Hand-over after the customer visit.

The customer supplies training gear to a large sporting goods brand, which reopens the price every year. They want a portable, battery-powered ball launching machine with a hopper on top, for people who practise tennis, padel or pickleball alone. It will sell as a middle-priced product. Cost comes up at every talk, but a machine that jams comes back to them. Volume is 10,000 a year. They ask for few different bought parts, in common sizes.

**Balls.** Padel 63.5 mm, tennis 67 mm (58 g) and pickleball 74 mm. The hopper should take 100 tennis balls and let them go one at a time, as often as every 1.5 s.

**Shots.** 20 to 90 km/h, with topspin or backspin up to 50 turns a second. The machine aims itself: from 12 degrees or flatter up to 45 degrees or steeper, and at least 15 degrees to each side.

**Power.** A 24 V battery that comes out by hand and charges over USB-C. It must last five hours at an average draw of 20 W. Plastics that enclose or hold the cells must meet UL 94 V-0.

**Carrying.** One person carries it, by hand or on the customer's shoulder strap of 50 mm webbing. Without balls it may weigh 11 kg at most. Packed for the car, it must fit a space 420 mm wide, 500 mm deep and 550 mm high.

**Cameras.** A pair of cameras watches the player. That unit must come off without tools.

**Surroundings.** Outdoor courts in dry weather, with full sun, grit and now and then damp balls.

Materials, processes and suppliers are open.

# The design

**One ball at a time into two wheels**

Speed and spin come first. A single wheel against a fixed plate spins every ball the same way. Two wheels side by side give sidespin, which nobody asked for. Two wheels stacked in one upright plane give topspin or backspin by their difference in speed, so I take those.

The hardest shot is a pickleball at 90 km/h with full spin: 25 m/s plus π × 0.074 × 50 = 11.6 m/s at the faster rim. The wheels are 106 mm across and 1 mm hollow in the middle, so they run on 104 mm there and need 36.6 / (π × 0.104) = 112 turns a second, or 6,720 rpm. I choose direct-drive brushless motors of 360 rpm per volt, run up to 7,500 rpm. A ball takes 0.058 × 25² / 2 = 18 J, or 12 W at one every 1.5 s. Each motor gives 0.15 N m continuously, more than 100 W at that speed.

Three ball sizes need an adjustable gap. The lower wheel stays put; the upper one rides on two 8 mm rods and opens the gap from 28 to 78 mm. A stepper turns an 8 mm screw of 2 mm lead. Its slope, 2 / (π × 7) = 0.09, lies below the friction of brass on steel, about 0.15, so the screw holds without current. A thrust bearing at its free end keeps the ball's squeeze out of the stepper.

I estimate that squeeze at 300 N. It acts 95.5 mm from the middle of the backbone, a 60 x 8 mm bar of 6061. Where two 4.5 mm holes leave 51 mm of width, the stress is 300 × 95.5 / (51 × 8² / 6) = 53 MPa, far below the yield of 276 MPa. Fatigue at the holes' edges isn't shown: it must be worked out from a measured squeeze.

For feeding, a plain throat under the hopper would bridge. I use a slowly turning disc with four 85 mm pockets, and stirring vanes above it. A spring stretched over the drop hole holds back a second ball. The heap weighs 70 N if somebody overfills to 120 balls. With friction of 0.4 at 79 mm, that drags with 2.2 N m; the worm gearmotor gives 3 N m. Spring and vanes drag too, so the full torque must be measured before I settle on that motor. At 15 rpm four pockets deliver a ball every second.

**Aiming without bending the ball's path**

Sideways, I could swing the wheels inside a fixed body. But the slot is 102 mm wide and the nip lies about 110 mm behind it. A pickleball has 9 mm of room on one side and 19 on the other, so it would strike the edge within 10 degrees. Swinging 20 degrees each way would need a slot some 60 mm wider, and a feeder that follows. So the whole body turns on a foot plate hidden in its base. Battery and boards turn with it, and no cable crosses that joint.

The price is a narrow stance. The plate's corners must turn inside a crown of 148 mm radius, which leaves the feet on a 174 mm square. A thrust bearing carries the weight, and four rollers on a 270 mm circle take tilt and recoil.

Up and down, the wheels tilt as one head between two uprights. The nip has to sink as the shot rises, or the slot must grow upward. With the axis 48 mm ahead of the wheels and 24 mm below the nip's line, the nip drops 37 mm between 10 and 50 degrees. A fixed chute would then feed one wheel first. I hang the chute's lip on a pivot in the head, and guide its mouth under the funnel by a post in a slot of the left upright.

Both axes use the same 37 mm gearmotor, 17-tooth pinion, sector of a 120-tooth wheel and angle sensor board, which helps in the price talks. The motor's 66 rpm and 0.55 N m become 56 degrees a second and, after losses, 3.5 N m. A full machine of 16 kg with a radius of gyration of 0.15 m has 0.36 kg m², so yaw reaches full speed in about 0.1 s, plus what the motor's own rotor takes. In pitch, I estimate 2.7 kg up to 80 mm from the axis: 2.1 N m.

**Making it ten thousand times**

That volume pays for moulds. The skins are ASA, for the sun, with 2.3 mm walls (3 mm in the deck), draft and many rounded inside corners; slides form the tabs for the side panels. Base tray and foot plate are glass-filled nylon with ribs. Battery case, lid and cradle are PC-ABS V0. Yoke, head carrier and cheek are stamped and bent from 5052 sheet, so that the throwing loads reach the base tray mostly through metal. The carriage's bushes, the two pitch bearing housings, the pitch sector and its motor mount are plastic. The rear shell still has to carry the handle and the strap. The wheel hubs are die-cast; each gets a polyurethane tread moulded round its rim, then skimmed true. Both wheels share spindle, hub and motor. Spindles, trunnions and pivots are turned.

The hopper is four mesh leaves on 6 mm aluminium rod. Their hinges stand at 452, 462 and 471 mm, so the leaves fold flat over one another. A rigid tub would be cheaper to assemble but would stay full height in the car.

Main board and wheel drivers sit outside the right upright. It has no window and so is a wall between them and the wheels, and hoods roof their plugs. The head's leads pass one grommet with slack loops, are clipped to the carrier, and a second loop reaches the moving wheel.

Assembly starts with base tray, turntable, yoke foot and yaw motor. The head is built aside, closed between its uprights and lowered in. Then come front shell, deck, rear shell, battery, left panel, feed bowl with disc, spring and vanes, right panel, hopper and camera. For service, ten screws from outside open the right panel onto the boards.

**Against the brief**

- Balls one at a time: to be tested. The padel ball is the critical one, as the spring must still lift it from its pocket.
- A ball every 1.5 s: to be tested. It takes 1.0 s if every pocket fills, but 2.0 s past an empty one. If pockets stay empty, the disc needs 180 / 1.5 = 120 degrees a second, so a motor that still turns at 20 rpm under load, instead of 15.
- 100 tennis balls: to be tested. A level filling comes close, and I expect the last ones to heap.
- 90 km/h with full spin: missed in the last part of a discharge, to be tested before it. It needs 6,720 / 360 = 18.7 V plus losses, and six nearly empty cells give about 18 V. The motors must be wound for 420 rpm per volt: 6,720 / 420 = 16 V, at a sixth more current.
- 20 km/h: to be tested; about 1,000 rpm, which the Hall sensors should hold. Full spin on a slow ball is to be tested too: below 11.6 m/s, or 42 km/h, a pickleball needs the slower wheel to run backward.
- Aim: met, 10 to 50 degrees up against 12 to 45, and 20 to each side against 15.
- Five hours at 20 W: missed by a hair, 22.2 V × 4.5 Ah = 99.9 Wh against 5 × 20 = 100 Wh, with no reserve. Same-sized cells of 5.0 Ah must give 22.2 × 5.0 = 111 Wh, to be tested. That covers a tenth of ageing; the customer must say how old a pack must still last five hours. Above 100 Wh the pack no longer ships under the eased rules for small lithium-ion batteries, which belongs in the price.
- Battery out by hand, USB-C: met, by a thumb catch on the door, a sprung hook on the cradle and a charger in the pack.
- V-0 round the cells: met by case, lid and cradle; not shown for the pack's shrink film, whose rating its supplier must give.
- Mass: to be tested. I estimate 9.5 kg, which is over my own budget of 8.9 kg. The feet's arms, the lifting bracket and the tread guard aren't in it yet, and must stay within 11 − 9.5 = 1.5 kg.
- Packed size: met as drawn, 370 wide, 444 deep and about 480 mm high against 420, 500 and 550. The new feet, guard and bulge must keep within that.
- Carrying: to be tested. There are a hand hole and two anchors for 50 mm webbing, but the whole lift passes through the rear shell, its lugs and its screws. A metal bracket must tie handle and anchors to the yoke.
- Camera off without tools: met, by a sprung release.
- Sun, grit and damp balls: to be tested. Only some of the bearings are sealed, and the 6000, 6801 and 6804 must be ordered so; the chute has a drain, and a collar keeps water from the feed motor's shaft.
- Few different bought parts: missed; there are 14 sizes of screw alone. Two of the four lengths of 2.9 mm tapping screw must go, and M4 x 8 can replace M4 x 10. Common sizes: met for gearmotors, bearings and screws. The camera, the battery pack, the wheel motors and the stepper's turned screw end are special.
- Cost: not costed. Moulds and parts must be priced before release, against a target the customer has yet to name.

Some weak spots remain. Empty, the machine tips at a push of about 9.5 × 9.81 × 105 / 443 = 22 N at deck height, over the feet's outer edge, if its weight lies in the middle between them. The feet need arms that swing out under the skirt, with their reach worked out for a full hopper. They must also grow taller, as the skirt clears the court by only 11 mm. Pitch has no brake, so the head settles on its 50 degree stop when the power goes off. Until then the motor holds it, and the heat of that must be worked out. Balls under 62 mm can slip past the spring and must be put in singly. The slot is open to a hand while the wheels turn, which needs a risk assessment. A guard on the head must cover the treads above and below the ball's path, and the front shell must bulge to let it pass, as the lower wheel has only 3.5 mm to the slot's lip in the highest lob. A sensor must brake the wheels while a person is still 2.5 m and an arm's length away, on any side: I estimate 0.0006 kg m² for a wheel, which at 785 rad/s and a peak of 0.3 N m takes 0.0006 × 785 / 0.3 = 1.57 s to stop, and somebody walking at 1.6 m/s comes 1.6 × 1.57 = 2.5 m closer meanwhile. The sensor's own delay adds to that.

Not yet in the model that follows:

- holding up its release: swing-out feet, tread guard and sensor, lifting bracket, motor winding, bigger cells, bearing seals
- not holding it up: fewer screw sizes

design.py (build123d, millimetres) builds the pieces and their assembly, and ends with product, the parts list, where each made piece names the folder of its shop programs. Its other words: bodies: what moves as one, the first standing still; joins: how the copies of a body hold; joints: a tree, each at 0 in the pose drawn; loops: pins that close a linkage; couples: gears, screws, belts and cables; springs: their two ends; cables: drawn only; order: each copy with the way it comes from, and how far; show: about six seconds of the product at work; along: threaded on before the wire is fixed; slings: cloth or cord fast to two bodies; carries: the load of its use; yearly: how many are made in a year; spec: the ratings, loads, sizes and flows of such a product; drives: what moves each axis; tools: tool points with their payload; unit: two parts of one bought reducer or screw; tolerances: datums, sizes and fits that matter, by piece. Part 1 of 5:

FILE: design.py
"""Ball launching robot for tennis, pickleball and padel: two stacked wheels, feed disc, folding hopper."""

import math
from bisect import bisect
from functools import cache
from itertools import accumulate

from build123d import *


# The slot faces -y. Left is the robot's own left, +x, where the battery door is.

# ---- Mouldings and screws
WALL = 2.3
RIB = 1.4
DRAFT = 1.0
COVE, ROOT = 1.2, 0.8  # radii of inside corners: between two walls, and at the root of a rib or boss
SMALL_PILOT, SMALL_BOSS, SMALL_CLEAR = 2.3, 6.2, 3.3  # 2.9 tapping screws
LARGE_PILOT, LARGE_BOSS, LARGE_CLEAR = 2.8, 7.4, 3.9  # 3.5 tapping screws
M3_CLEAR, M4_CLEAR, M5_CLEAR = 3.4, 4.5, 5.5
CLINCH_HOLE, STANDOFF_HOLE = 5.4, 4.2  # self-clinching M4 nuts and M3 standoffs
PCB = 1.6
HUB_GRIP, NYLON_GRIP, LEAD_IN = 0.01, 0.09, 0.5  # bored bearing seats in aluminium and in nylon

# ---- Skin: (z, distance from the middle)
SKIRT_Z, DECK_Z, DECK_T = 11, 440, 3
FRONT_CROWN = [(-20, 180), (11, 192), (36, 203), (72, 212), (143, 221), (183, 214), (232, 203), (293, 194), (330, 197), (359, 207), (386, 218), (414, 222), (436, 221), (448, 215), (458, 205), (490, 180)]
FRONT_EDGE = [(-20, 158), (11, 171), (36, 186), (85, 197), (143, 205), (207, 186), (256, 167), (293, 160), (330, 165), (366, 174), (403, 175), (428, 162), (440, 142), (458, 128), (490, 110)]
REAR_CROWN = [(-20, 174), (11, 184), (60, 195), (102, 202), (158, 181), (207, 159), (256, 141), (305, 131), (342, 132), (366, 145), (386, 167), (397, 190), (402, 208), (407, 218), (414, 220), (421, 220), (426, 214), (429, 200), (432, 182), (435, 170), (440, 164), (470, 155)]
REAR_EDGE = [(-20, 163), (11, 173), (102, 192), (158, 167), (207, 142), (256, 120), (305, 109), (342, 109), (366, 125), (386, 153), (397, 174), (406, 184), (416, 178), (426, 160), (433, 143), (440, 130), (470, 112)]
SIDE_CROWN = [(-20, 152), (11, 165), (37, 174), (86, 178), (122, 177), (159, 171), (208, 160), (245, 155), (282, 154), (319, 158), (355, 167), (385, 172), (404, 168), (421, 161), (440, 151), (470, 150)]
SEAM = [(-20, 106), (335, 106), (366, 108), (392, 115), (416, 125), (440, 138), (460, 140), (490, 140)]
SEAM_GAP = 0.6
FRONT_FULLNESS, REAR_FULLNESS = [(-20, 2.7), (470, 2.7)], [(-20, 3.8), (200, 3.8), (330, 2.7), (470, 2.7)]  # of the side panels' halves; 2 is an ellipse
BEVEL_X, BEVEL_Y, BEVEL_LAND = 7, 10, 2  # the bevel along the side panels' edges
BROW_H, BROW_HALF, BROW_FOOT_Y, BROW_TOP_Y = 16, 80, 162, 192
DECK_FRONT = [(0, 208), (35, 210), (70, 203), (105, 177), (138, 143)]

# ---- Front and rear shell
SLOT_W, SLOT_H, SLOT_R, SLOT_X, SLOT_Z, SLOT_LIP, SLOT_BEVEL = 102, 314, 50, 33, 226, 9, 1.5
WHEEL_ROOM, BAY_ROOM = 3.5, 1.9  # from the slot's lip to the lower wheel in the highest lob, and to the camera bay's wall
CAMERA_W, CAMERA_H, CAMERA_N, CAMERA_Z, CAMERA_DOME, BAY_Y = 172, 50, 2.8, 414, 3, 188
LENS_X, LENS_D, LENS_WELL_D, LENS_Y = 59, 12, 34, 203
CAMERA_SCREW_X, CAMERA_PLUG_X, CAMERA_SOCKET_PITCH, CAMERA_SOCKET_SINK, CAMERA_BACK = 74, 45, 36, 7, 2
TONGUE_X = 10.5
VENT_W, VENT_H, VENT_XS, VENT_PITCH = 4, 8, (-31, -24, -17, 17, 24, 31), 11
GRIP_W, GRIP_H, GRIP_Y, GRIP_Z = 128, 26, 183, 413
GRIP_SCREW_X, GRIP_SCREW_Z = 75, 418
ANCHORS = [(280, 139), (38, 204)]  # z of the stud, y of its seat
STRAP_W, WEBBING, ANCHOR_TIP_R, ANCHOR_TURN = 50, 1.5, 12, 220
EYELET_D, EYELET_BORE, EYELET_FLANGE, EYELET_T = 6, 5, 12, 0.5
BUCKLE_W, BUCKLE_T, BUCKLE_BAR_D, BUCKLE_BAR_Y, BUCKLE_MOUTH_Y, BUCKLE_TOP_Y = 60, 9, 4, 20, 53, 69
FOOT_LUG_X, FOOT_LUG_Z, FRONT_LUG_Y, REAR_LUG_Y, HOOD_W, HOOD_BOSS_H = 68, 21, 170, 166, 17, 12
FRONT_TOP_LUG, REAR_TOP_LUG, SIDE_TOP_LUG = (100, 170, 422), (SLOT_X, 132, 373), (140, 60, 420)
TAB_W, TAB_T, TAB_END, TAB_BOSS_H = 16, 2.8, 8, 8
RIGHT_FRONT_SCREWS = [(160, 72), (160, 142), (142, 227), (137, 328), (137, 410)]  # distance from the middle, z
RIGHT_REAR_SCREWS = [(147, 28), (156, 121), (122, 189), (96, 251), (143, 410)]
LEFT_FRONT_SCREWS = [(163, 49), (179, 162), (154, 365)]
LEFT_REAR_SCREWS = [(170, 74), (150, 155), (87, 335)]
SCREW_WELL_D = 8.4

# ---- Side panels
DOOR_W, DOOR_H, DOOR_N, DOOR_Y, DOOR_Z, DOOR_GAP, DOOR_LEDGE = 187, 154, 4, -18, 114, 0.6, 5
CLAW_W, CLAW_REACH, CLAW_PITCH, CLAW_DRAFT = 14, 5, 50, 3
CATCH_TIP_Y, CATCH_Z, CATCH_X = -109.5, 95, 161.2
BUMPER_L, BUMPER_W, BUMPER_H, BUMPER_Y, BUMPER_SCREWS, BUMPER_RIM, BUMPER_FIELD = 177, 14, 20, -17, 120, 3.5, 0.5
BUMPER_LEAD = 1  # the chamfer that leads it into its pocket
UPPER_BUMPER, LOWER_BUMPER = (157, 388, 4), (165, 117, -7.5)  # x of the seat, z, slope
LAMP_Y, LAMP_Z, LAMP_D, LAMP_DISH_D, LAMP_DEPTH = -143, 32, 12, 36, 5
PANEL_L, PANEL_W, PANEL_T, PANEL_Y, PANEL_Z, PANEL_SINK, PANEL_RIM_W, PANEL_RIM_H = 122, 33, 2.5, -30, 419, 5.5, 3.5, 0.6
BUTTON_AT, BUTTON_D, LED_AT, LED_PITCH, LED_D = -42, 16, -19, 18.5, 4.5
DISPLAY_L, DISPLAY_W, DISPLAY_AT, DISPLAY_SCREWS, DISPLAY_LIFT = 70, 16, 9, 37, 5.8
SLIDER_TIP, SLIDER_TAIL, SLIDER_W, SLIDER_TIP_W, SLIDER_T, SLIDER_TRAVEL = 26, 30, 26, 16, 3, 4.5
SLIDER_PINS, SLIDER_PIN_D = (-8, -22), 5.8
THUMB_AT, THUMB_L, THUMB_W, THUMB_H, THUMB_RIB_PITCH = 15, 9, 20, 12.8, 2.8
CATCH_RAMP_L, CATCH_RAMP_T, CATCH_RAMP_PITCH, CATCH_RAMP_RUN, CATCH_RAMP_ANGLE = 8, 1.8, 10, 6.5, 25  # the door catch's lead-in
LATCH_SPRING_D, LATCH_SPRING_WIRE, LATCH_SPRING_L, LATCH_SPRING_FREE = 5, 0.5, 12, 16
CAMERA_LATCH_Z, CAMERA_LATCH_Y = 433, 184.2

# ---- Turntable. The whole body yaws on a foot plate inside its base
YAW_Y, YAW_RANGE, YAW_MOTOR_ANGLE = -17, 20, 100
FOOT_D, FOOT_H, FOOT_PITCH, FOOT_FLOOR = 40, 11, 174, 4
FOOT_PLATE_W, FOOT_PLATE_T, FOOT_PLATE_RIM, FOOT_PLATE_RIBS, FOOT_PLATE_FLAT_D, FOOT_PLATE_FALL = 214, 2.5, 22, 29, 140, 2
FLOOR_RIB_T, POCKET_CORNER, FOOT_BOSS_CORNER, CORING_L, CORING_W = 1.8, 2, 6, 7, 3
BRIM_Z, BASE_T, BASE_Z, BASE_R, BASE_RIB_Z, BASE_RIBS, YAW_STOP = 12, 2.5, 35, 148, 24, 11, 48.5
THRUST_BORE, THRUST_D, THRUST_H = 30, 47, 11  # thrust bearing 51106
YAW_BEARING, YAW_BEARING_Z = (20, 32, 7), 37  # 6804
YAW_FLANGE_D, YAW_FLANGE_T, YAW_SCREW_CIRCLE, YAW_TOP_Z = 48, 8, 38, 47
PILOT_D, PILOT_H = 8, 2
MAGNET_D, MAGNET_H, MAGNET_POCKET = 6, 3, 2.5
SENSOR_L, SENSOR_W, SENSOR_SCREWS, SENSOR_LIFT = 56, 20, 48, 3.5
COVER_L, COVER_W, COVER_T, COVER_LIFT, COVER_SKIRT = 66, 44, 1.8, 2.5, 12
ROLLER, ROLLER_R, ROLLER_PIN_L = (5, 16, 5), 135, 12  # track roller LR605
ROLLER_LUG_W, ROLLER_LUG_T, ROLLER_GAP, SADDLE_W, SADDLE_H, SADDLE_PLAY, TRACK_T, TRACK_RIB_R = 10, 4.2, 0.6, 4.9, 3, 0.15, 3.5, 123

# ---- Aiming gears, the same for yaw and pitch
MODULE, PINION_TEETH, WHEEL_TEETH, SECTOR_TEETH, BACKLASH = 1.5, 17, 120, 17, 0.25
CENTRES = MODULE * (PINION_TEETH + WHEEL_TEETH) / 2
GEAR_RATIO = WHEEL_TEETH / PINION_TEETH
SECTOR_W, SECTOR_WEB, SECTOR_INNER_R, SECTOR_HOLES = 8, 3, 50, [(62, -14), (62, 14), (76, 0)]
SECTOR_HALF = SECTOR_TEETH * 180 / WHEEL_TEETH
GEAR_FRAME = 12.5  # from the sector's seat to the face that carries the motor mount
PINION_W, PINION_HOLE = 10, 31
MOUNT_H, MOUNT_D, MOUNT_EAR_R, MOUNT_T, MOUNT_FLOOR, MOUNT_PIN_D = 10, 44, 28, 2.5, 3.5, 2.4
GEARMOTOR_D, GEARMOTOR_OFFSET, GEARMOTOR_RING, GEARMOTOR_SHAFT, GEARMOTOR_FLAT, GEARMOTOR_SHAFT_L = 37, 7, 31, 6, 5.5, 21

# ---- Yoke
YOKE_X, YOKE_T, YOKE_FRONT, YOKE_REAR, YOKE_BOTTOM, YOKE_TOP, YOKE_LIP_TOP = 85, 2, -167, 40, 42, 354, 232
YOKE_FOOT_FRONT, YOKE_FOOT_REAR, YOKE_LEG_TOP = -138, 36, 80
YOKE_FOOT_SCREWS = [(s * x, y) for s in (-1, 1) for x, y in ((62, -122), (66, -30))]
YOKE_LEG_SCREWS = [(-122, 64), (12, 64)]
BOWL_POST_X, BOWL_POST_Y, SHELF_HALF, SHELF_W = 101, 45, 60, 21
PITCH_Y, PITCH_Z, PITCH, PITCH_LOW, PITCH_HIGH, PITCH_MOTOR_ANGLE = -145, 175, 20, 10, 50, 8
PITCH_BEARING = (12, 21, 5)  # 6801
HOUSING_D, HOUSING_W, HOUSING_T, HOUSING_SCREWS, HOUSING_SPIGOT = 26, 41, 2.5, 32, 3
STOP_R, STOP_ANGLE, STOP_D, STOP_H, STOP_SEAT = 65, 50.5, 12, 6, 2.2
STANDOFF_L, BOARD_HOLE_IN = 8, 4.5
MAIN_L, MAIN_W, MAIN_AT, DRIVER_L, DRIVER_W, DRIVERS_AT = 140, 66, (-35, 112), 76, 60, [(-82, 303), (-2, 303)]
EAVE_L, EAVE_DEPTH, EAVE_T, EAVE_FALL, EAVE_CHEEK, EAVE_LIP, EAVE_Y, EAVE_OVER, EAVE_SCREWS, EAVE_BOSS_L = 166, 28, 1.8, 3, 30, 5, -42, 5, 140, 10  # the drip hoods
GROMMET_AT, GROMMET_HOLE = (21, 173), 25

# ---- Cable ties: where each is pushed in, and the heading of its cables
TIE_HOLE, TIE_FINS_D, TIE_STEM, TIE_D, TIE_LIFT, TIE_W, TIE_BOSS_D, TIE_BOSS_Z = 4.8, 5, 6, 10, 8.5, 4.8, 8.4, 357
UPRIGHT_TIES = [((-14, 240), 90), ((32, 240), 90)]
TRAY_TIES = [((-78, 52), 0), ((72, 52), 0), ((104, -40), -90)]
BOWL_TIES = [((-45, 108), 25), ((81, 84), -60), ((-96, -68), -90)]

# ---- Head, about the nip: v backward along the shot, w toward the upper wheel
# The pitch axis lies ahead of the wheels, so the nip sinks as the shot rises: in the highest lob the lower wheel stays behind the skin, and a ball of 80 clears the slot's top.
# The head's weight keeps the pitch gears on one flank, and lays it on its rubber stop when the power is off.
PITCH_AXIS = (-48, -24)
HEAD_X, CARRIER_T, CARRIER_HALF = 74.5, 3, 36
CARRIER_X = CARRIER_T - HEAD_X
BAR_W, BAR_T, BAR_FOOT, BAR_TOP, BAR_CORNER = 60, 8, -106, 127, 10
BAR_SCREWS = [(s * 22.5, w) for s in (-1, 1) for w in (-16, 120)]
FIN_GROOVE_W, FIN_GROOVE_DEPTH, FIN_GROOVE_FOOT, SWITCH_NOTCH_W, SWITCH_NOTCH_FOOT, SWITCH_NOTCH_R, KEY_HOLE_D, KEY_HOLE_W = 5, 3.5, 30, 30, 114, 4, 6, 76
ARM_V, ARM_W, ARM_SCREWS_X, STAY_D, STAY_WALL = -63, 22, (45, 59), 14, 4
CLIP_D, CLIP_W, CLIP_T, CLIP_EYE, CLIP_END, CLIP_SCREWS = 8, 10, 1.2, 12, 17, [(44, 64), (54, -17)]
TRUNNION_D, TRUNNION_T, TRUNNION_CIRCLE, TRUNNION_L = 32, 5, 23, 16.5
WHEEL_X, WHEEL_D, WHEEL_W, TREAD_HOLLOW = 28, 106, 51, 1
LOWER_W, GAP, GAP_LEAST, GAP_MOST = -80, 75, 28, 78
UPPER_W = LOWER_W + WHEEL_D + GAP
SCREW_X, SCREW_D, SCREW_LEAD, SCREW_L, SCREW_END_L = -47, 8, 2, 120, 17.5  # Tr8 x 2
SCREW_BEARING = (6, 14, 5)  # thrust bearing F6-14M under an M6 lock nut
STEPPER_W, STEPPER_L, STEPPER_HOLES, STEPPER_PILOT = 42.3, 34, 31, 22  # NEMA 17
NUT_D, NUT_FLANGE_D, NUT_FLANGE_T, NUT_BARREL, NUT_CIRCLE = 10.2, 22, 3.5, 10, 16
ROD_D, ROD_V, BRACKET_W, TOP_W, ROD_THREAD, ROD_SEAT_D, ROD_SPIGOT_L = 8, 26, 32.5, 133, 9, 6, 2.6
BRACKET_SCREWS = [(-22, 18), (22, 18)]
CARRIAGE_HALF, CARRIAGE_L, CARRIAGE_FACE, CARRIAGE_BACK, FLAG_L, FLAG_T = 35, 40, 12, 9, 10, 2
BUSH_D, BUSH_L, BUSH_FLANGE, BUFFER_L = 10, 10, 15, 7.5
ZERO_SWITCH_W, ZERO_SWITCH_HOLES = 122, 19
SPINDLE_X = SCREW_X + CARRIAGE_FACE
SPINDLE_FLANGE_D, SPINDLE_FLANGE_T, SPINDLE_PAD, SPINDLE_CIRCLE, LEAD_NOTCH_W, LEAD_NOTCH_R = 53, 8, 1.5, 36, 8, 15
STATOR_BORE, STATOR_D, STATOR_Z, STATOR_L, ROTOR_D, ROTOR_Z = 16, 44, 11, 24, 53, 9
WHEEL_BEARING, WHEEL_BEARINGS_Z, SPINDLE_THREAD, WAVE_ROOM = (10, 26, 8), (42, 76), 12, 0.8  # 6000
WHEEL_Z = WHEEL_X - SPINDLE_X
HUB_D, HUB_RIM, HUB_WEB, HUB_TUBE_D, HUB_SEAT_D, HUB_SEAT_L, HUB_WAIST_D, HUB_RIBS = 95, 2.6, 2.5, 33.5, 32, 9, 23, 6
RIM_W, RIM_EDGE, TREAD_RETURN = 47, 1.3, 4
SPACER_D, SPACER_WALL = 50, 2
SECTOR_ANGLE = (PITCH_LOW + PITCH_HIGH) / 2

# ---- Chute. Its lip hangs on a pivot in the head, and so keeps its place between the wheels at every pitch; a post that runs in a slot of the
# left upright keeps its mouth under the funnel. Angles from straight down toward the rear
CHUTE_Y, CHUTE_Z, CHUTE_R, CHUTE_INNER_R, CHUTE_SAG, CHUTE_LIP, CHUTE_TOP, CHUTE_HALF, CHUTE_FLARE = -3, 236, 116, 48, 14, -21, 298, 44.2, 3.5
CHUTE_EARS, CHUTE_EAR_T, DRAIN_W, DRAIN_FROM, DRAIN_TO = (36, 58, 80), 2.5, 4, -4, 18
CHUTE_PIVOT, PIVOT_D, PIVOT_COLLAR_D, PIVOT_THREAD, KNUCKLE_D, KNUCKLE_BORE, KNUCKLE_WEB = (60, -46), 7.9, 10, 9, 12.6, 8.2, -16
GUIDE_POST, GUIDE_POST_D, GUIDE_LEAN, GUIDE_UP, GUIDE_DOWN = (10, 184), 8, 23.5, 25, 71

# ---- Feeder
BOWL_Z, BOWL_R, BOWL_DRAFT, DECK_HOLE_R, FLANGE_X, FLANGE_Y, WELL_FLOOR = 366, 120.5, 1.5, 126, 129, 135, 2.5
BOWL_TOP = DECK_Z + DECK_T + WALL
FLANGE_FRONT_R, FLANGE_REAR_R = 25, 70
BOWL_SCREWS = [(s * x, y) for s in (-1, 1) for x, y in ((118, -124), (100, 102))]
DROP_X, DROP_Y, DROP_D = WHEEL_X, 68, 88
RAMP_FROM, RAMP_TO, RAMP_DEPTH, RAMP_R, COLLAR_BORE, COLLAR_H = 132, 103, 8, 45, 25, 10
FUNNEL_TOP, FUNNEL_BOTTOM, FUNNEL_EAR_R, FUNNEL_EARS, BALL_SENSOR_ANGLE, BALL_SENSOR_EAR = 355, 307, 54, (-30, 120), -70, (53, 9)
FEED_MOTOR_Z, FEED_MOTOR_ANGLE, FEED_SHAFT, FEED_FLAT, FEED_SHAFT_L = 358, -45, 8, 7, 15
DRIVE_HEX, DRIVE_HUB_L, DISC_POST_D = 14, 12, 22
BOWL_RIB_Z, BOWL_RIB_END_Z, BOWL_RIB_T = 350.5, 354.5, 1.6
FEED_MOTOR_HOLES = [(x, y) for x in (-35, 13) for y in (-15, 15)]
DISC_D, DISC_BOTTOM, DISC_TOP, DISC_WALL, DISC_SKIRT, DISC_TURN = 236, 371, 412, 2, 10, 22
POCKET_D, POCKET_R, POCKET_LIP_Z, POCKET_MOUTH_D = 85, 72.5, 392, 132
TOWER_D, TOWER_TOP, VANE_SCREW_CIRCLE = 46, 442, 29
VANE_PATH, VANE_W, VANE_H, VANE_HUB_D, VANE_HUB_T, VANE_EYE_D = [(15, 14), (26, 38), (41, 56), (45, 83), (38, 106)], 9.5, 5.5, 52, 3, 9
VANE_TAPER, VANE_DRAFT, KEEL_W, KEEL_H, KEEL_R, KEEL_ANGLE = 1.5, 4, 3.2, 14, 58, 55
JAM_POSTS, JAM_SPRING_D, JAM_SPRING_WIRE, JAM_SPRING_FREE, JAM_Z, JAM_FLOOR, JAM_POCKET_W = [(-47, 124), (126, -18)], 7, 1.2, 160, 430, 426, 11
JAM_PIN_D, JAM_PIN_L, JAM_NECK_D, JAM_NECK_W, JAM_BOSS_D = 4, 20, 2.8, 1.4, 9  # DIN 1469

# ---- Hopper, half open
FRAME_D, FRAME_BEND, FRAME_GAP, CLOTH, SLEEVE_R, SLEEVE_TURN, CLOTH_BACK, FLAP, PLY_GAP = 6, 12, 0.5, 1, 3, 240, 6.5, 8, 0.1
HINGE_X, HINGE_Y, LEFT_HINGE_Z, RIGHT_HINGE_Z, END_HINGE_Z = 134, 146, 462, 471, 452  # the leaves fold flat, one over the other
SIDE_HALF, SIDE_H, SIDE_MOST = 145, 201, 33  # the side leaves' rods stand over the end leaves' hinges: only so do the corners fold flat
END_HALF, END_H, END_TOP_HALF, END_LEAN = 129, 132, 48, 52
OPENING = [(44, 9.5, 10.5, 13), (38, 15, 16.5, 21.5), (30, 21, 23, 31.5), (21, 25, 27.5, 42)]  # on the way to fully open: the lean of the end leaves, of the left and the right leaf, and the corner leaves' swing
SIDE_CAP_Y, END_CAP_X, CAP_W, CAP_SCREWS, CAP_T, CAP_CROWN, CAP_SLIT, POST_HEAD = 90, 50, 8, 16.6, 3.5, 3, 0.4, 8.5
CORNER_W, CORNER_T, CORNER_FRONT_Z, CORNER_TOP_Z, CORNER_WEB, CORNER_FOLDING = 117, 1.5, 608, 671, 8, 120
LOOP_W, LOOP_L, LOOP_R, LOOP_SPLAY, SIDE_LOOP_Z, END_LOOP_RUN = 56, 22, 3.8, 45, 532, 78
SIDE_SLEEVES = [(17, 29), (118, 185)]  # along a side rod; the loop between them slides up by 17 on the left and 24 on the right as the hopper folds
UPPER_RISE, UPPER_DEPTH, UPPER_FOOT_HALF, UPPER_PEAK_HALF, UPPER_TAB_W = 56, 68, 46, 5, 56
STRIP_H, STRIP_W, STRIP_FOOT_Z, STRIP_BARE_TOP, STRIP_BARE_FOOT, HEM_W = 62, 20, 543, 4, 12, 4
MESH_HEM = 15
MESH_HOLE, MESH_PITCH = 5.4, 8.5
TAPE_W, TAPE_Y, TAPE_FOOT, TAPE_SEWN, TAPE_R, TAPE_TURN = 25, 40, 18, 20, 130, 52

# ---- Battery
BATTERY_Y, BATTERY_Z, BATTERY_L, BATTERY_W, BATTERY_H, BATTERY_WALL = -18, 128, 158, 84, 32, 2
CASE_H, CRADLE_H, CRADLE_LIFT, CRADLE_SCREWS, BATTERY_SCREWS = 20, 25, 4.5, (110, 56, -7), (146, 70)
CELL_D, CELL_L, CELL_PITCH, CELLS = 21.2, 70, 22, 6  # 21700
PLUG_AT, PLUG_L, PLUG_W, SOCKET_SCREWS = 71.5, 22, 7, 36

# ---- Where the plugs stand on the boards
MAIN_PLUGS = {
    "battery": (-63, -8), "lower wheel power": (-51, 26), "upper wheel power": (-37, 26), "lower wheel link": (-23, 27), "upper wheel link": (-11, 27), "feed motor": (-1, 27),
    "ball sensor": (8, 27), "stepper": (20, 27), "home switch": (32, 27), "pitch motor": (41, 27), "pitch encoder": (50, 27),
    "button": (-53, -27), "camera": (-40, -27), "display": (-25, -27), "yaw motor": (-12, -27), "yaw encoder": (0, -27), "left lamp": (14, -27), "right lamp": (26, -27),
}
DRIVER_PLUGS = {"power": (-21, -24), "motor": (11, -23), "halls": (16, 24), "link": (-16, 24)}
ENCODER_PLUG, PLUG_H = (15, 6), 6


# ======================================================================== Outlines and plain solids


def polar(r, angle, x=0.0, y=0.0):
    return x + r * math.cos(math.radians(angle)), y + r * math.sin(math.radians(angle))


def circle_of(d, count, first=0.0):
    return [polar(d / 2, first + k * 360 / count) for k in range(count)]


def grid_of(width, height, x=0.0, y=0.0):
    return [(x + i * width / 2, y + k * height / 2) for i in (-1, 1) for k in (-1, 1)]


def facing(point, way, across=None):
    """A place whose z points that way."""
    return Plane(origin=point, z_dir=way, x_dir=across).location


def outline(corners, radius=0.0):
    """A polygon, counterclockwise, with round corners: (x, y) or (x, y, radius). It can be grown or shrunk."""

    def wire(grow=0.0):
        points, turns = [Vector(c[0], c[1]) for c in corners], []
        for k, corner in enumerate(corners):
            a, b = (points[k] - points[k - 1]).normalized(), (points[(k + 1) % len(points)] - points[k]).normalized()
            angle = math.atan2(a.cross(b).Z, a.dot(b))
            out = Vector(a.Y + b.Y, -a.X - b.X).normalized()
            tip, r = points[k] + out * (grow / math.cos(angle / 2)), corner[2] if len(corner) > 2 else radius
            r = r and max(r + grow * math.copysign(1, angle), 0.1)
            back = r * abs(math.tan(angle / 2))
            turns.append((tip - a * back, tip - out * math.copysign(r / math.cos(angle / 2) - r, angle), tip + b * back, r))
        edges = []
        for k, (start, middle, end, r) in enumerate(turns):
            if (start - turns[k - 1][2]).length > 1e-6:
                edges.append(Edge.make_line(turns[k - 1][2], start))
            if r:
                edges.append(Edge.make_three_point_arc(start, middle, end))
        return Wire(edges)

    return wire


def oblong(length, width, radius=0.0, x=0.0, y=0.0, turn=0.0):
    c, s = polar(1, turn)
    return outline([(x + (i * length * c - k * width * s) / 2, y + (i * length * s + k * width * c) / 2) for i, k in ((-1, -1), (1, -1), (1, 1), (-1, 1))], radius)


def oval(length, width, fullness, x=0.0, y=0.0):
    """A superellipse: 2 is an ellipse, 4 nearly a rounded square."""

    def wire(grow=0.0):
        ways = circle_of(2, 40)
        reach = [(abs(c) ** fullness + abs(s) ** fullness) ** (-1 / fullness) for c, s in ways]
        return Wire([Edge.make_spline([Vector(x + (length / 2 + grow) * c * r, y + (width / 2 + grow) * s * r) for (c, s), r in zip(ways, reach)], periodic=True, parameters=list(range(41)))])

    return wire


def prism(shape, z0, z1, grow=0.0, on=Plane.XY):
    return Solid.extrude(Face(on.offset(z0) * shape(grow)), on.z_dir * (z1 - z0))


def drafted(shape, z0, z1, grow=0.0, draft=DRAFT, on=Plane.XY):
    """The outline at z0, drawing in toward z1; a negative draft widens it."""
    return Solid.make_loft([on.offset(z0) * shape(grow), on.offset(z1) * shape(grow - abs(z1 - z0) * math.tan(math.radians(draft)))], ruled=True)


def round_end(solid, radius, way=(0, 0, -1)):
    """Rounds the rim of the end that lies that way: a pocket's floor, or its back."""
    return solid.fillet(radius, solid.faces().sort_by(Axis((0, 0, 0), way))[-1].edges())


def coved(room, wall):
    """A room less a wall that stands in it, rounded along that wall's root."""
    rest = room.cut(wall).solid()
    return rest.fillet(COVE, new_edges(room, wall, combined=rest))


def inside_corners(shape, least=30):
    """The edges at which two faces meet in an inside corner, turning by that angle or more."""
    sides = {}
    for face in shape.faces():
        for edge in face.edges():
            sides.setdefault(edge, []).append((face.normal_at(edge @ 0.5), edge % 0.5))
    return ShapeList(edge for edge, ((one, along), *others) in sides.items() for other, _ in others if one.get_angle(other) > least and other.cross(one).dot(along) > 0)


def post(d, z0, z1, at=(0, 0), draft=0.0, on=Plane.XY):
    """A round post or hole, d across at z0, drawing in toward z1."""
    foot, length = Plane(on.from_local_coords((*at, z0)), x_dir=on.x_dir, z_dir=on.z_dir * math.copysign(1, z1 - z0)), abs(z1 - z0)
    return Solid.make_cone(d / 2, d / 2 - length * math.tan(math.radians(draft)), length, foot) if draft else Solid.make_cylinder(d / 2, length, foot)


def hexagon(across, z0, z1):
    return prism(outline(circle_of(across / math.cos(math.pi / 6), 6)), z0, z1)


def rib(a, b, z0, z1, thick=RIB, on=Plane.XY):
    """A rib from a to b, its root at z0 and its edge, of that thickness, at z1."""
    return drafted(oblong(math.dist(a, b), thick, 0, (a[0] + b[0]) / 2, (a[1] + b[1]) / 2, math.degrees(math.atan2(b[1] - a[1], b[0] - a[0]))), z1, z0, draft=-0.6, on=on)


def turned(profile, at=(0, 0), on=Plane.XY):
    """A solid of revolution from (diameter, z) corners."""
    return (on * Pos(*at)) * Solid.revolve(Face(Wire.make_polygon([(d / 2, 0, z) for d, z in profile])), 360, Axis.Z)


def spread(height, draft):
    """What a diameter gains over that height."""
    return 2 * height * math.tan(math.radians(draft))


def eased(corners):
    """A closed section from (x, y, z) corners; one with a radius after it is rounded."""
    points, bends, edges = [Vector(c[:3]) for c in corners], [], []
    for k, point in enumerate(points):
        back, on = ((points[(k + s) % len(points)] - point).normalized() for s in (-1, 1))
        half = math.radians(back.get_angle(on)) / 2
        reach = sum(corners[k][3:]) / math.tan(half)
        bends.append((point + back * reach, point, point + on * reach, math.sin(half)))
    for k, (start, point, end, weight) in enumerate(bends):
        if corners[k][3:]:
            edges.append(Edge.make_bezier(start, point, end, weights=[1, weight, 1]))
        edges.append(Edge.make_line(end, bends[(k + 1) % len(bends)][0]))
    return Wire(edges)


def blended(profile, at=(0, 0)):
    """A solid of revolution from (diameter, z) or (diameter, z, radius) corners."""
    return Pos(*at) * Solid.revolve(Face(eased([(d / 2, 0, z, *radius) for d, z, *radius in profile])), 360, Axis.Z)


def forked_lug(at, turn, root, screw_z):
    """A channel that stands on z = root; a screw along its x passes through a fork in its end. Its face lies at "at" and looks along turn."""
    way, on = math.copysign(1, screw_z - root), Plane(Pos(*at) * Rot(0, 0, turn))
    tip = screw_z + 5 * way
    web = rib((-WALL / 2, -7), (-WALL / 2, 7), root, tip, WALL, on).cut(prism(oblong(4, 20, 0, 2), screw_z - 6 * way, tip + way, on=on))
    cheeks = [rib((-8, s * 6.2), (-1, s * 6.2), root, tip - way, RIB, on) for s in (-1, 1)]
    fork = prism(oblong(LARGE_CLEAR, 14, LARGE_CLEAR / 2, 0, screw_z + way * (7 - LARGE_CLEAR / 2)), -5, 2, on=Plane(on.origin, x_dir=on.y_dir, z_dir=on.x_dir))
    return web.fuse(*cheeks).cut(fork)


def fold(thick, start, end, angle, radius):
    """The axis of a bend, and the plane in which its flange is drawn: x along the edge, y from the end of the bend."""
    a, b = Vector(*start), Vector(*end)
    hinge = Axis(a + Vector(0, 0, radius + thick if angle > 0 else -radius), (a - b) * math.copysign(1, angle))
    turn = Pos(hinge.position) * Location((0, 0, 0), tuple(hinge.direction), abs(angle)) * Pos(-hinge.position)
    return hinge, Plane(turn * facing(a + Vector(0, 0, thick), (0, 0, -1), b - a))


def folded(thick, corners, holes=(), flanges=(), windows=()):
    """A sheet on z = 0. holes: (x, y, d). windows: outlines. flanges: (from, to, angle, radius, corners, holes, any flanges of its own) along
    edges of the outline, which lies to their left."""
    inner = [Wire.make_circle(d / 2, Plane((x, y, 0))) for x, y, d in holes] + [outline(w)() for w in windows]
    leaf, folds = Solid.extrude(Face(outline(corners)(), inner), (0, 0, thick)), []
    for start, end, angle, radius, points, bores, *further in flanges:
        hinge, plane = fold(thick, start, end, angle, radius)
        folds.append(Solid.revolve(Face(Wire.make_polygon([(*start, 0), (*end, 0), (*end, thick), (*start, thick)])), abs(angle), hinge))
        if points:
            folds.append(plane * folded(thick, points, bores, further))
    return leaf.fuse(*folds, glue=True, tol=1e-5) if folds else leaf


def square_flange(start, end, angle, radius, length, holes=(), corner=3):
    width = math.dist(start, end)
    return start, end, angle, radius, [(0, 0), (width, 0), (width, length, corner), (0, length, corner)], list(holes)


def loop_run(thick, radius, turn, gap=PLY_GAP):
    """How long the straight is that brings cloth back onto itself from round a rod, and how far from the rod the two plies meet."""
    c, s = polar(1, abs(turn) - 180)
    run = (radius * (1 + c) - 2 * thick * (1 - c) - gap) / s
    return run, (radius + 2 * thick) * s + run * c


def sewn_loop(start, end, thick, radius, turn, flap=None, holes=(), gap=PLY_GAP):
    """A flange of cloth that goes round a rod and back, and ends in a flap that is sewn down."""
    width, run = math.dist(start, end), loop_run(thick, radius, turn, gap)[0]
    flap = flap or [(0, 0), (width, 0), (width, FLAP), (0, FLAP)]
    return *square_flange(start, end, turn, radius, run, corner=0), ((width, run), (0, run), turn - math.copysign(180, turn), thick, flap, list(holes))


def drilled(d, points):
    return [(x, y, d) for x, y in points]


def tapped(d, drill, depth, z, way, at=(0, 0), on=Plane.XY):
    """A blind thread from z, with the drill's hole beyond it."""
    return post(d, z, z + way * depth, at, on=on).fuse(post(drill, z, z + way * (depth + 3), at, on=on))


def bearing_seat(d, floor, mouth, at=(0, 0)):
    """A bored seat with its lead-in."""
    way = math.copysign(LEAD_IN, mouth - floor)
    return turned([(0, floor), (d, floor), (d, mouth - way), (d + 2 * LEAD_IN, mouth), (0, mouth)], at)


def pilot(d, mouth, floor, at=(0, 0), on=Plane.XY):
    """A moulded hole for a tapping screw: d across in its middle, with draft."""
    return post(d + abs(mouth - floor) * math.tan(math.radians(0.55)), mouth, floor, at, 0.55, on)


def window(x0, y0, x1, y1, r=6):
    return [(x0, y0, r), (x1, y0, r), (x1, y1, r), (x0, y1, r)]


# ======================================================================== The skin


def read(table, z):
    """The value at z on a smooth curve through the table's rows that never overshoots them."""
    k = min(max(bisect([row[0] for row in table], z) - 1, 0), len(table) - 2)
    rates = [(b[1] - a[1]) / (b[0] - a[0]) for a, b in zip(table, table[1:])]
    lean = [rates[0], *(2 * p * q / (p + q) if p * q > 0 else 0 for p, q in zip(rates, rates[1:])), rates[-1]]
    h = table[k + 1][0] - table[k][0]
    t = (z - table[k][0]) / h
    return (1 + 2 * t) * (1 - t) ** 2 * table[k][1] + t * (1 - t) ** 2 * h * lean[k] + t * t * (3 - 2 * t) * table[k + 1][1] + t * t * (t - 1) * h * lean[k + 1]


def slope(table, z, step=2.0):
    return (read(table, z + step) - read(table, z - step)) / (2 * step)


def shell_tables(rear):
    return (REAR_CROWN, REAR_EDGE) if rear else (FRONT_CROWN, FRONT_EDGE)


def shell_y(rear, x, z):
    """How far the front or rear shell stands from the middle; it is a parabola between its seams."""
    crown, edge = (read(table, z) for table in shell_tables(rear))
    return crown - (crown - edge) * (x / read(SEAM, z)) ** 2


@cache
def shell_body(rear, depth=0.0, past=0.0):
    """All that lies behind the shell's face, taken that deep, and so far past its edges. It faces -y."""
    crown, edge = shell_tables(rear)
    low, high = SKIRT_Z - past, (DECK_Z if rear else DECK_Z + BROW_H + 1) + past
    fine = [low + (high - low) * k / 900 for k in range(901)]
    run = [0, *accumulate(math.hypot(b - a, read(crown, b) - read(crown, a)) * (2.2 if rear and a > 385 else 1) for a, b in zip(fine, fine[1:]))]
    count, wires = 64 if rear else 36, []
    for k in range(count + 1):
        i = min(bisect(run, run[-1] * k / count) - 1, 899)
        z = fine[i] + (fine[i + 1] - fine[i]) * (run[-1] * k / count - run[i]) / (run[i + 1] - run[i])
        lean = slope(crown, z, 1)
        top, z = read(crown, z) - depth / math.hypot(1, lean), z + depth * lean / math.hypot(1, lean)
        seam = read(SEAM, z)
        rim = read(edge, z) - depth * math.hypot(1, slope(edge, z), 2 * (read(crown, z) - read(edge, z)) / seam)
        half = 168 if past > 10 else seam + past
        end = top - (top - rim) * (half / seam) ** 2
        curve = Edge.make_bezier((-half, -end, z), (0, end - 2 * top, z), (half, -end, z))
        wires.append(Wire([curve, *Wire.make_polygon([(half, -end, z), (half, -15, z), (-half, -15, z), (-half, -end, z)], close=False).edges()]))
    return Solid.make_loft(wires)


def side_points(z, depth=0.0):
    """A side panel's face between its bevels, from front to rear, taken that deep."""
    lean = slope(SIDE_CROWN, z)
    crown, foot, halves = read(SIDE_CROWN, z) - depth * math.hypot(1, lean), read(SEAM, z) + BEVEL_X - depth * 0.9, []
    for way, edge, fullness in ((-1, FRONT_EDGE, read(FRONT_FULLNESS, z)), (1, REAR_EDGE, read(REAR_FULLNESS, z))):
        end = read(edge, z) - BEVEL_Y - depth * 0.75 * math.hypot(1, slope(edge, z, 4))
        share = 1 - (foot / crown) ** fullness
        halves.append([(crown * (1 - share * f**fullness) ** (1 / fullness), way * end * f) for f in (0.2, 0.4, 0.58, 0.73, 0.85, 0.94, 1)])
    return [*halves[0][::-1], (crown, 0), *halves[1]]


def side_x(y, z, depth=0.0):
    """How far a side panel's face, taken that deep, stands from the middle."""
    return read([(b, a) for a, b in side_points(z, depth)], y)


def on_side(y, z, sink=0.0):
    """The plane that touches the left panel there, sunk into it; its x runs toward the rear."""
    out = Vector(1, (side_x(y - 5, z) - side_x(y + 5, z)) / 10, (side_x(y, z - 8) - side_x(y, z + 8)) / 16).normalized()
    return Plane(Vector(side_x(y, z), y, z) - out * sink, x_dir=Vector(0, 0, 1).cross(out), z_dir=out)


def side_loft(section, low, high):
    count = round((high - low) / 5.5)
    return Solid.make_loft([section(low + (high - low) * k / count) for k in range(count + 1)])


def side_curve(z, depth):
    points = [Vector(x, y, z) for x, y in side_points(z, depth)]
    return Edge.make_spline(points, parameters=list(range(len(points))))


def side_rim(z, depth, x):
    """Where a side panel's front and rear edge lie, taken that deep and x past the seam."""
    return [Vector(read(SEAM, z) + x, way * (read(edge, z) - depth * 1.3 * math.hypot(1, slope(edge, z, 4))), z) for way, edge in ((-1, FRONT_EDGE), (1, REAR_EDGE))]


def lines(*points):
    return list(Wire.make_polygon(points, close=False).edges())


@cache
def side_wall():
    """The left panel's bare wall, with the bevels along its edges."""

    def section(z):
        outer, inner = side_curve(z, 0), side_curve(z, WALL)
        land, rim, back = side_rim(z, 0.05, BEVEL_LAND), side_rim(z, 0, SEAM_GAP), side_rim(z, 1.3 * WALL, SEAM_GAP)
        return Wire([outer, *lines(outer @ 1, land[1], rim[1], back[1], inner @ 1), inner, *lines(inner @ 0, back[0], rim[0], land[0], outer @ 0)])

    return side_loft(section, SKIRT_Z, DECK_Z)


@cache
def side_body(depth, low=SKIRT_Z - 3, high=DECK_Z + 3):
    """All that lies behind the left panel's face, taken that deep."""

    def section(z):
        face, rim = side_curve(z, depth), side_rim(z, depth, 1)
        return Wire([face, *lines(face @ 1, rim[1], (80, rim[1].Y, z), (80, rim[0].Y, z), rim[0], face @ 0)])

    return side_loft(section, low, high)


def side_layer(shape, top, bottom, grow=0.0, draft=0.0):
    """The part of an outline, seen from the side, that lies between two depths under the left panel's face; it serves round the door."""
    low, high = DOOR_Z - DOOR_H / 2 - 14, DOOR_Z + DOOR_H / 2 + 14
    layer = drafted(shape, 195, 135, grow, draft, Plane.YZ) if draft else prism(shape, 135, 195, grow, Plane.YZ)
    return (layer if top is None else layer & side_body(top, low, high)).cut(side_body(bottom, low, high))


def plan(z, depth, front=None):
    """The body's outline at z, taken that deep."""
    side, seam = side_points(z, depth), read(SEAM, z)
    front = front or [(x, shell_y(False, x, z) - 1.15 * depth) for x in (0, seam * 0.3, seam * 0.6, seam * 0.8, seam - 2 * depth)]
    rear = [(x, shell_y(True, x, z) - 1.1 * depth) for x in (0, seam * 0.3, seam * 0.6, seam * 0.8, seam - 2 * depth)]
    curves = [[(-x, -y) for x, y in front[:0:-1]] + [(x, -y) for x, y in front], side, rear[::-1] + [(-x, y) for x, y in rear[1:]], [(-x, y) for x, y in side[::-1]]]
    return lambda grow=0.0: Wire([edge for k, c in enumerate(curves) for edge in (Edge.make_line(curves[k - 1][-1], c[0]), Edge.make_spline([Vector(*p) for p in c]))])


def brow(y, rise, z0, z1):
    """A section across the brow at y, from z0 to z1 over the deck; a z0 or z1 further than 10 off is flat."""
    def line(z, way):
        xs = [way * BROW_HALF * k / 6 for k in range(-6, 7)]
        hump = [Vector(x, y, DECK_Z + z + (abs(z) < 10) * rise * math.cos(math.pi * x / BROW_HALF / 2) ** 2) for x in xs]
        return [Edge.make_line((-way * 200, y, DECK_Z + z), hump[0]), Edge.make_spline(hump, [Vector(way, 0, 0)] * 2, parameters=list(range(13))), Edge.make_line(hump[-1], (way * 200, y, DECK_Z + z))]

    return Wire([*line(z0, 1), Edge.make_line((200, y, DECK_Z + z0), (200, y, DECK_Z + z1)), *line(z1, -1), Edge.make_line((-200, y, DECK_Z + z1), (-200, y, DECK_Z + z0))])


def brow_body(z0, z1):
    return Solid.make_loft([brow(-y, rise, z0, z1) for y, rise in ((250, BROW_H), (BROW_TOP_Y, BROW_H), (BROW_FOOT_Y, 0))], ruled=True)


# ======================================================================== Shells

OUT, SIDE = Plane.XZ, Plane.YZ  # sketches on the front or rear shell, and on a side panel
SLOT = oblong(SLOT_W, SLOT_H, SLOT_R, SLOT_X, SLOT_Z)
DOOR = oval(DOOR_W, DOOR_H, DOOR_N, DOOR_Y, DOOR_Z)
GRIP = oblong(GRIP_W, GRIP_H, GRIP_H / 2, 0, -GRIP_Y)
CLAW_ROOT = DOOR_Y + DOOR_W / 2
CLAWS = [oblong(2 * CLAW_REACH + 6, CLAW_W, 3, CLAW_ROOT - 3, DOOR_Z + s * CLAW_PITCH / 2) for s in (-1, 1)]
LAMP_SEAT, PANEL_SEAT = on_side(LAMP_Y, LAMP_Z, LAMP_DEPTH), on_side(PANEL_Y, PANEL_Z, PANEL_SINK)
CAMERA_LATCH = Plane((0, -CAMERA_LATCH_Y, CAMERA_LATCH_Z), x_dir=(0, 0, 1), z_dir=(0, 1, 0))
DOOR_CATCH = Plane((CATCH_X - SLIDER_T, CATCH_TIP_Y + SLIDER_TIP, CATCH_Z), x_dir=(0, -1, 0), z_dir=(1, 0, 0))


def shell_tabs(rear):
    """The tabs that carry the side panels, as the shell is built: (side, distance from the middle, z, has a boss)."""
    right, left = (RIGHT_REAR_SCREWS, LEFT_REAR_SCREWS) if rear else (RIGHT_FRONT_SCREWS, LEFT_FRONT_SCREWS)
    return [(1 if rear else -1, y, z, True) for y, z in right] + [(-1 if rear else 1, y, z, False) for y, z in left]


def tab_outline(side, z, inner, outer, height):
    """A tab seen from the front: it leans with the seam."""
    corners = [(side * (read(SEAM, z) + slope(SEAM, z) * k * height / 2 + x), z + k * height / 2) for x, k in ((inner, -1), (outer, -1), (outer, 1), (inner, 1))]
    return outline(corners[::side])


def tab_plane(side):
    return Plane((0, 0, 0), x_dir=(0, side, 0), z_dir=(side, 0, 0))


def screw_bosses(rear, spots):
    """Bosses on the inside of a shell, and their pilot holes: (x, z, the boss's end from the middle)."""
    bosses = [post(LARGE_BOSS, end, 230, (x, z), -0.6, OUT) for x, z, end in spots]
    return bosses, [pilot(LARGE_PILOT, end, shell_y(rear, x, z) - 2 * WALL, (x, z), OUT) for x, z, end in spots]


def shell(rear, body, room, inside, outside):
    """A front or rear shell: its body less its room, with its tabs, what stands inside it and what is sunk into it."""
    tabs = shell_tabs(rear)
    with BuildPart() as part:
        add(body)
        webs = [drafted(tab_outline(side, z, -TAB_T, 5, TAB_W), y - TAB_END, 230, draft=-0.6, on=OUT) for side, y, z, _ in tabs]
        seats = [prism(oblong(3, TAB_W + 2, 0, side * (read(SEAM, z) - TAB_T - 1.5), z), y - TAB_END - 1, y + 4.5, on=OUT) for side, y, z, boss in tabs if not boss]
        add(room.cut(*(web.cut(*seats) for web in webs), *inside), mode=Mode.SUBTRACT)
        add([post(LARGE_BOSS, read(SEAM, z) + TAB_BOSS_H, read(SEAM, z) - 1 - 4 * slope(SEAM, z), (-side * y, z), -DRAFT, tab_plane(side)).cut(prism(tab_outline(side, z, -20, -1, TAB_W), 0, 230, on=OUT)) for side, y, z, boss in tabs if boss])
        holes = [pilot(LARGE_PILOT if boss else LARGE_CLEAR, read(SEAM, z) + TAB_BOSS_H, read(SEAM, z) - 6, (-side * y, z), tab_plane(side)) for side, y, z, boss in tabs]
        add([*holes, *outside], mode=Mode.SUBTRACT)
    return part.part


def foot_lugs(y):
    """A shell's lugs under the base tray; their screws go in from below."""
    return [OUT.location * forked_lug((s * FOOT_LUG_X, FOOT_LUG_Z), 90, y + 30, y) for s in (-1, 1)]


def camera_bay(grow=0.0):
    return drafted(oval(CAMERA_W, CAMERA_H, CAMERA_N, 0, CAMERA_Z), BAY_Y - grow, 230, 0.4 + grow, -0.6, OUT)


def slider_pins(on, root, end):
    """The stepped pins that a latch slider runs on, and the seat of its spring; root and end along the slider's z."""
    way = math.copysign(1, end - root)
    face = 0 if way > 0 else SLIDER_T
    pins = [s for x in SLIDER_PINS for s in (post(SLIDER_PIN_D + 1.8, face - 0.1 * way, root, (x, 0), -0.6, on), post(SLIDER_PIN_D, face - way, end, (x, 0), on=on))]
    seat_x = -SLIDER_TAIL - LATCH_SPRING_L - 1
    return [*pins, rib((seat_x, -5), (seat_x, 5), root, end + 1.5 * way, 1.9, on)]


def slot_bevel():
    """A wedge that runs round the slot, and takes off its outer edge."""
    path, count = SLOT(), 72
    spots = [(path @ (k / count), (path % (k / count)).cross(Vector(0, 0, 1))) for k in range(count)]

    def rail(grow, proud):
        points = [p + out * grow for p, out in spots]
        return Edge.make_spline([Vector(p.X, -shell_y(False, p.X, p.Y) - proud, p.Y) for p in points], periodic=True, parameters=list(range(count + 1)))

    rails = [rail(SLOT_BEVEL + 1, 1), rail(-2, 1), rail(-2, -SLOT_BEVEL - 2)]
    return Solid(Shell([Face.make_surface_from_curves(rails[k - 1], rails[k]) for k in range(3)])).fix()

@cache
def make_front_shell():
    """Front shell: exit slot with its lip and bevel, and the camera bay with vents, socket and latch pins."""
    x, y, z = FRONT_TOP_LUG
    bosses, pilots = screw_bosses(False, [(s * x, z, y) for s in (-1, 1)])
    wheel = post(WHEEL_D + 2 * WHEEL_ROOM, SLOT_X - SLOT_W, SLOT_X + SLOT_W, in_side(head_at(PITCH_HIGH) * SIDE.location, [(0, LOWER_W)])[0], on=SIDE)
    under_bay = drafted(oblong(SLOT_W, CAMERA_H, 0, SLOT_X, CAMERA_Z - WALL - BAY_ROOM), 225, 150, 0, -0.6, OUT)
    round_lip = coved(shell_body(False, WALL - 0.1, 4), drafted(SLOT, 225, 150, WALL + 1, 0.6, OUT))
    lip = prism(SLOT, 155, 224, 3 * WALL, OUT).cut(round_lip).cut(shell_body(False, SLOT_LIP, 4), wheel, under_bay)
    socket = [(CAMERA_PLUG_X, CAMERA_Z + s * CAMERA_SOCKET_PITCH / 2) for s in (-1, 1)]
    inside = [*bosses, *foot_lugs(FRONT_LUG_Y), lip, *slider_pins(CAMERA_LATCH, -2.5, SLIDER_T + 0.2), *(post(SMALL_BOSS, BAY_Y - CAMERA_SOCKET_SINK, BAY_Y - 1, at, -DRAFT, OUT) for at in socket)]
    openings = [oblong(VENT_W, VENT_H, 1, x, CAMERA_Z + k * VENT_PITCH) for x in VENT_XS for k in (-1, 0, 1)]
    openings += [oblong(8, 22, 1, CAMERA_PLUG_X, CAMERA_Z), oblong(5.4, 7.4, 1, TONGUE_X, CAMERA_LATCH_Z + 0.2)]
    outside = [*pilots, drafted(SLOT, 225, 150, 0, -0.6, OUT), *(prism(o, BAY_Y - WALL - 0.01, BAY_Y + 1, on=OUT) for o in openings)]
    outside += [post(8, BAY_Y - 3, BAY_Y + 1, (s * CAMERA_SCREW_X, CAMERA_Z), on=OUT) for s in (-1, 1)]
    outside += [pilot(SMALL_PILOT, 180, BAY_Y + 1, at, OUT) for at in socket + [(0, CAMERA_LATCH_Z + x) for x in SLIDER_PINS]]
    body = shell_body(False).cut(camera_bay()).solid()
    with BuildPart() as part:
        add(shell(False, body.fillet(COVE, inside_corners(body)), coved(shell_body(False, WALL, 4), camera_bay(WALL)), inside, outside))
        add([Solid.extrude(Face(brow(-250, BROW_H, 0, 40)), (0, 200, 0)), slot_bevel()], mode=Mode.SUBTRACT)
    return part.part


def anchor_pads(grow=0.0):
    """The raised seats of the strap anchors, hollow from inside."""
    return [post(22 + 2 * grow, y + grow, shell_y(True, 0, z) - 9, (0, z), -8, OUT) for z, y in ANCHORS]


def grip_hole():
    return drafted(GRIP, GRIP_Z + 45, GRIP_Z - 42, 1.2, 0.6)


@cache
def make_rear_shell():
    """Rear shell with the carrying handle and the seats of the strap anchors. It is built facing -y."""
    x, y, z = REAR_TOP_LUG
    bosses, pilots = screw_bosses(True, [(-x, z, y), *((s * GRIP_SCREW_X, GRIP_SCREW_Z, GRIP_Y) for s in (-1, 1))])
    with BuildPart() as part:
        add(shell(True, shell_body(True), shell_body(True, WALL, 4), bosses + foot_lugs(REAR_LUG_Y), [*pilots, grip_hole()]))
        add([pad.cut(shell_body(True, WALL / 2, 4)) for pad in anchor_pads()])
        add([*anchor_pads(-WALL), *(post(M4_CLEAR, y - 4, y + 1, (0, z), on=OUT) for z, y in ANCHORS)], mode=Mode.SUBTRACT)
    return part.part


def make_grip_sleeve():
    """Lines the hand hole between the handle's upper and lower skin"""
    with BuildPart() as sleeve:
        add([drafted(GRIP, GRIP_Z, GRIP_Z + s * 35, WALL + 0.7, 0.6) for s in (-1, 1)])
        add([drafted(GRIP, GRIP_Z, GRIP_Z + s * 36, 0, -0.6) for s in (-1, 1)], mode=Mode.SUBTRACT)
        add(shell_body(True, WALL + 0.5, 4), mode=Mode.INTERSECT)
        for s in (-1, 1):
            add(rib((s * (GRIP_W / 2 + 1.5), WALL / 2 - GRIP_Y), (s * (GRIP_SCREW_X + 5.5), WALL / 2 - GRIP_Y), GRIP_Z, GRIP_SCREW_Z + 4, WALL - 0.2))
            add(prism(oblong(LARGE_CLEAR, 12, LARGE_CLEAR / 2, s * GRIP_SCREW_X, GRIP_SCREW_Z + 6 - LARGE_CLEAR / 2), GRIP_Y - 4, GRIP_Y + 1, on=OUT), mode=Mode.SUBTRACT)
    return sleeve.part


def bumper_plane(seat):
    x, z, lean = seat
    return Plane((x, BUMPER_Y, z), x_dir=(0, *polar(1, lean)), z_dir=(1, 0, 0))


def bumper_room(seat, grow=0.0):
    return drafted(oblong(BUMPER_L, BUMPER_W, 3), -grow, 30, 0.25 + grow, -0.6, bumper_plane(seat))


def bumper_pocket(seat, grow=0.0):
    return round_end(bumper_room(seat, grow), COVE + grow, -SIDE.z_dir)


def bumper_holes(seat):
    return [post(LARGE_CLEAR, -4, 1, (s * BUMPER_SCREWS / 2, 0), on=bumper_plane(seat)) for s in (-1, 1)]


def lamp_dish(grow=0.0):
    lip = LAMP_D + 4 + 0.4 * grow
    return turned([(0, -grow), (lip, -grow), (lip + 1.6 * (LAMP_DISH_D - LAMP_D), LAMP_DEPTH * 1.6 - grow), (0, LAMP_DEPTH * 1.6 + 2)], on=LAMP_SEAT)


def panel_pocket(grow=0.0, ledge=0.0):
    """The power panel's pocket, drawn along x from its leaning floor."""
    rim = oblong(PANEL_L + 1, PANEL_W + 2.6, PANEL_W / 2 + 1.3, 0, 0.7)
    floor = PANEL_SEAT.offset(-grow)
    return Solid.make_loft([floor * rim(grow - ledge), Pos(16, 0, 0) * (floor * rim(grow - ledge + 0.3))], ruled=True)


def panel_spots(front, rear):
    return [(-y, z) for y, z in front] + rear


def screw_wells(grow=0.0):
    """The right panel's recessed screws, on the panel as it is built before mirroring."""
    spots = [(-y, z) for y, z in RIGHT_FRONT_SCREWS] + RIGHT_REAR_SCREWS
    return [round_end(post(SCREW_WELL_D + 2 * grow, read(SEAM, z) + TAB_BOSS_H + WALL - grow, 185, (y, z), -0.6, SIDE), ROOT + grow / 2, -SIDE.z_dir) for y, z in spots]


def left_pockets(grow=0.0):
    return [bumper_pocket(UPPER_BUMPER, grow), lamp_dish(grow), panel_pocket(grow)]


def right_pockets(grow=0.0):
    return [bumper_pocket(UPPER_BUMPER, grow), bumper_pocket(LOWER_BUMPER, grow), lamp_dish(grow), *screw_wells(grow)]


def behind_side(*solids):
    """Bosses and the backs of pockets, cut off in the middle of the side wall."""
    return [solid & side_body(WALL / 2) for solid in solids]


def claw_layer(claw, top, bottom):
    """A claw between two depths; its sides lean, since the mould's halves shut on each other there."""
    return side_layer(claw, top, bottom, 1.5, CLAW_DRAFT)


def claw_room():
    """Where the door's ledge stops, to let the claws under the panel."""
    return drafted(oblong(60, 200, 0, CLAW_ROOT + 12, DOOR_Z), 130, 200, 2, CLAW_DRAFT, SIDE)


def lamp_hole():
    return post(LAMP_D + 0.2, -4, 1, on=LAMP_SEAT)


@cache
def make_left_panel(drilled=True):
    """Left side: door opening with its ledge, power panel, bumper and lamp. It is screwed from inside."""
    spots = [(y, z, read(SEAM, z) - 5 * slope(SEAM, z)) for y, z in panel_spots(LEFT_FRONT_SCREWS, LEFT_REAR_SCREWS)] + [(*SIDE_TOP_LUG[1:], SIDE_TOP_LUG[0])]
    bosses = [post(LARGE_BOSS, x, 175, (y, z), -0.6, SIDE).cut(prism(tab_outline(1, z, -20, 0, TAB_W), -230, 230, on=OUT)) for y, z, x in spots]
    with BuildPart() as panel:
        add(side_wall())
        add(behind_side(bumper_pocket(UPPER_BUMPER, WALL)))
        fillet(panel.edges(Select.NEW), COVE)
        add(behind_side(lamp_dish(WALL), panel_pocket(WALL), *bosses))
        add(side_layer(DOOR, WALL / 2, 2 * WALL + 0.1, 3).cut(claw_room()))
        add(side_layer(DOOR, None, WALL + 0.1, DOOR_GAP / 2), mode=Mode.SUBTRACT)
        cuts = [prism(DOOR, 130, 200, -DOOR_LEDGE, SIDE), *left_pockets(), Pos(-6, 0, 0) * panel_pocket(0, 5), *bumper_holes(UPPER_BUMPER)]
        cuts.append(bumper_room(LOWER_BUMPER, WALL + COVE + 0.2))
        cuts += [pilot(LARGE_PILOT, x, side_x(y, z, 1.15 * WALL), (y, z), SIDE) for y, z, x in spots]
        add(cuts + [lamp_hole()] * drilled, mode=Mode.SUBTRACT)
    return panel.part


@cache
def make_right_panel(drilled=True):
    """Right side: ten recessed screws, two bumpers, lamp, and a raised field that matches the door."""
    with BuildPart() as panel:
        add(side_wall())
        add(behind_side(bumper_pocket(UPPER_BUMPER, WALL), bumper_pocket(LOWER_BUMPER, WALL), *screw_wells(WALL)))
        fillet(panel.edges(Select.NEW), COVE)
        add(behind_side(lamp_dish(WALL)))
        add(side_layer(DOOR, -0.8, WALL / 2))
        fillet(inside_corners(panel.part, 60).sort_by(SortBy.LENGTH)[-1], ROOT)
        holes = [post(LARGE_CLEAR, 100, 150, at, on=SIDE) for at in [(-y, z) for y, z in RIGHT_FRONT_SCREWS] + RIGHT_REAR_SCREWS]
        add(right_pockets(), mode=Mode.SUBTRACT)
        add([*holes, *bumper_holes(UPPER_BUMPER), *bumper_holes(LOWER_BUMPER)] + [lamp_hole()] * drilled, mode=Mode.SUBTRACT)
        mirror(about=Plane.YZ, mode=Mode.REPLACE)
    return panel.part
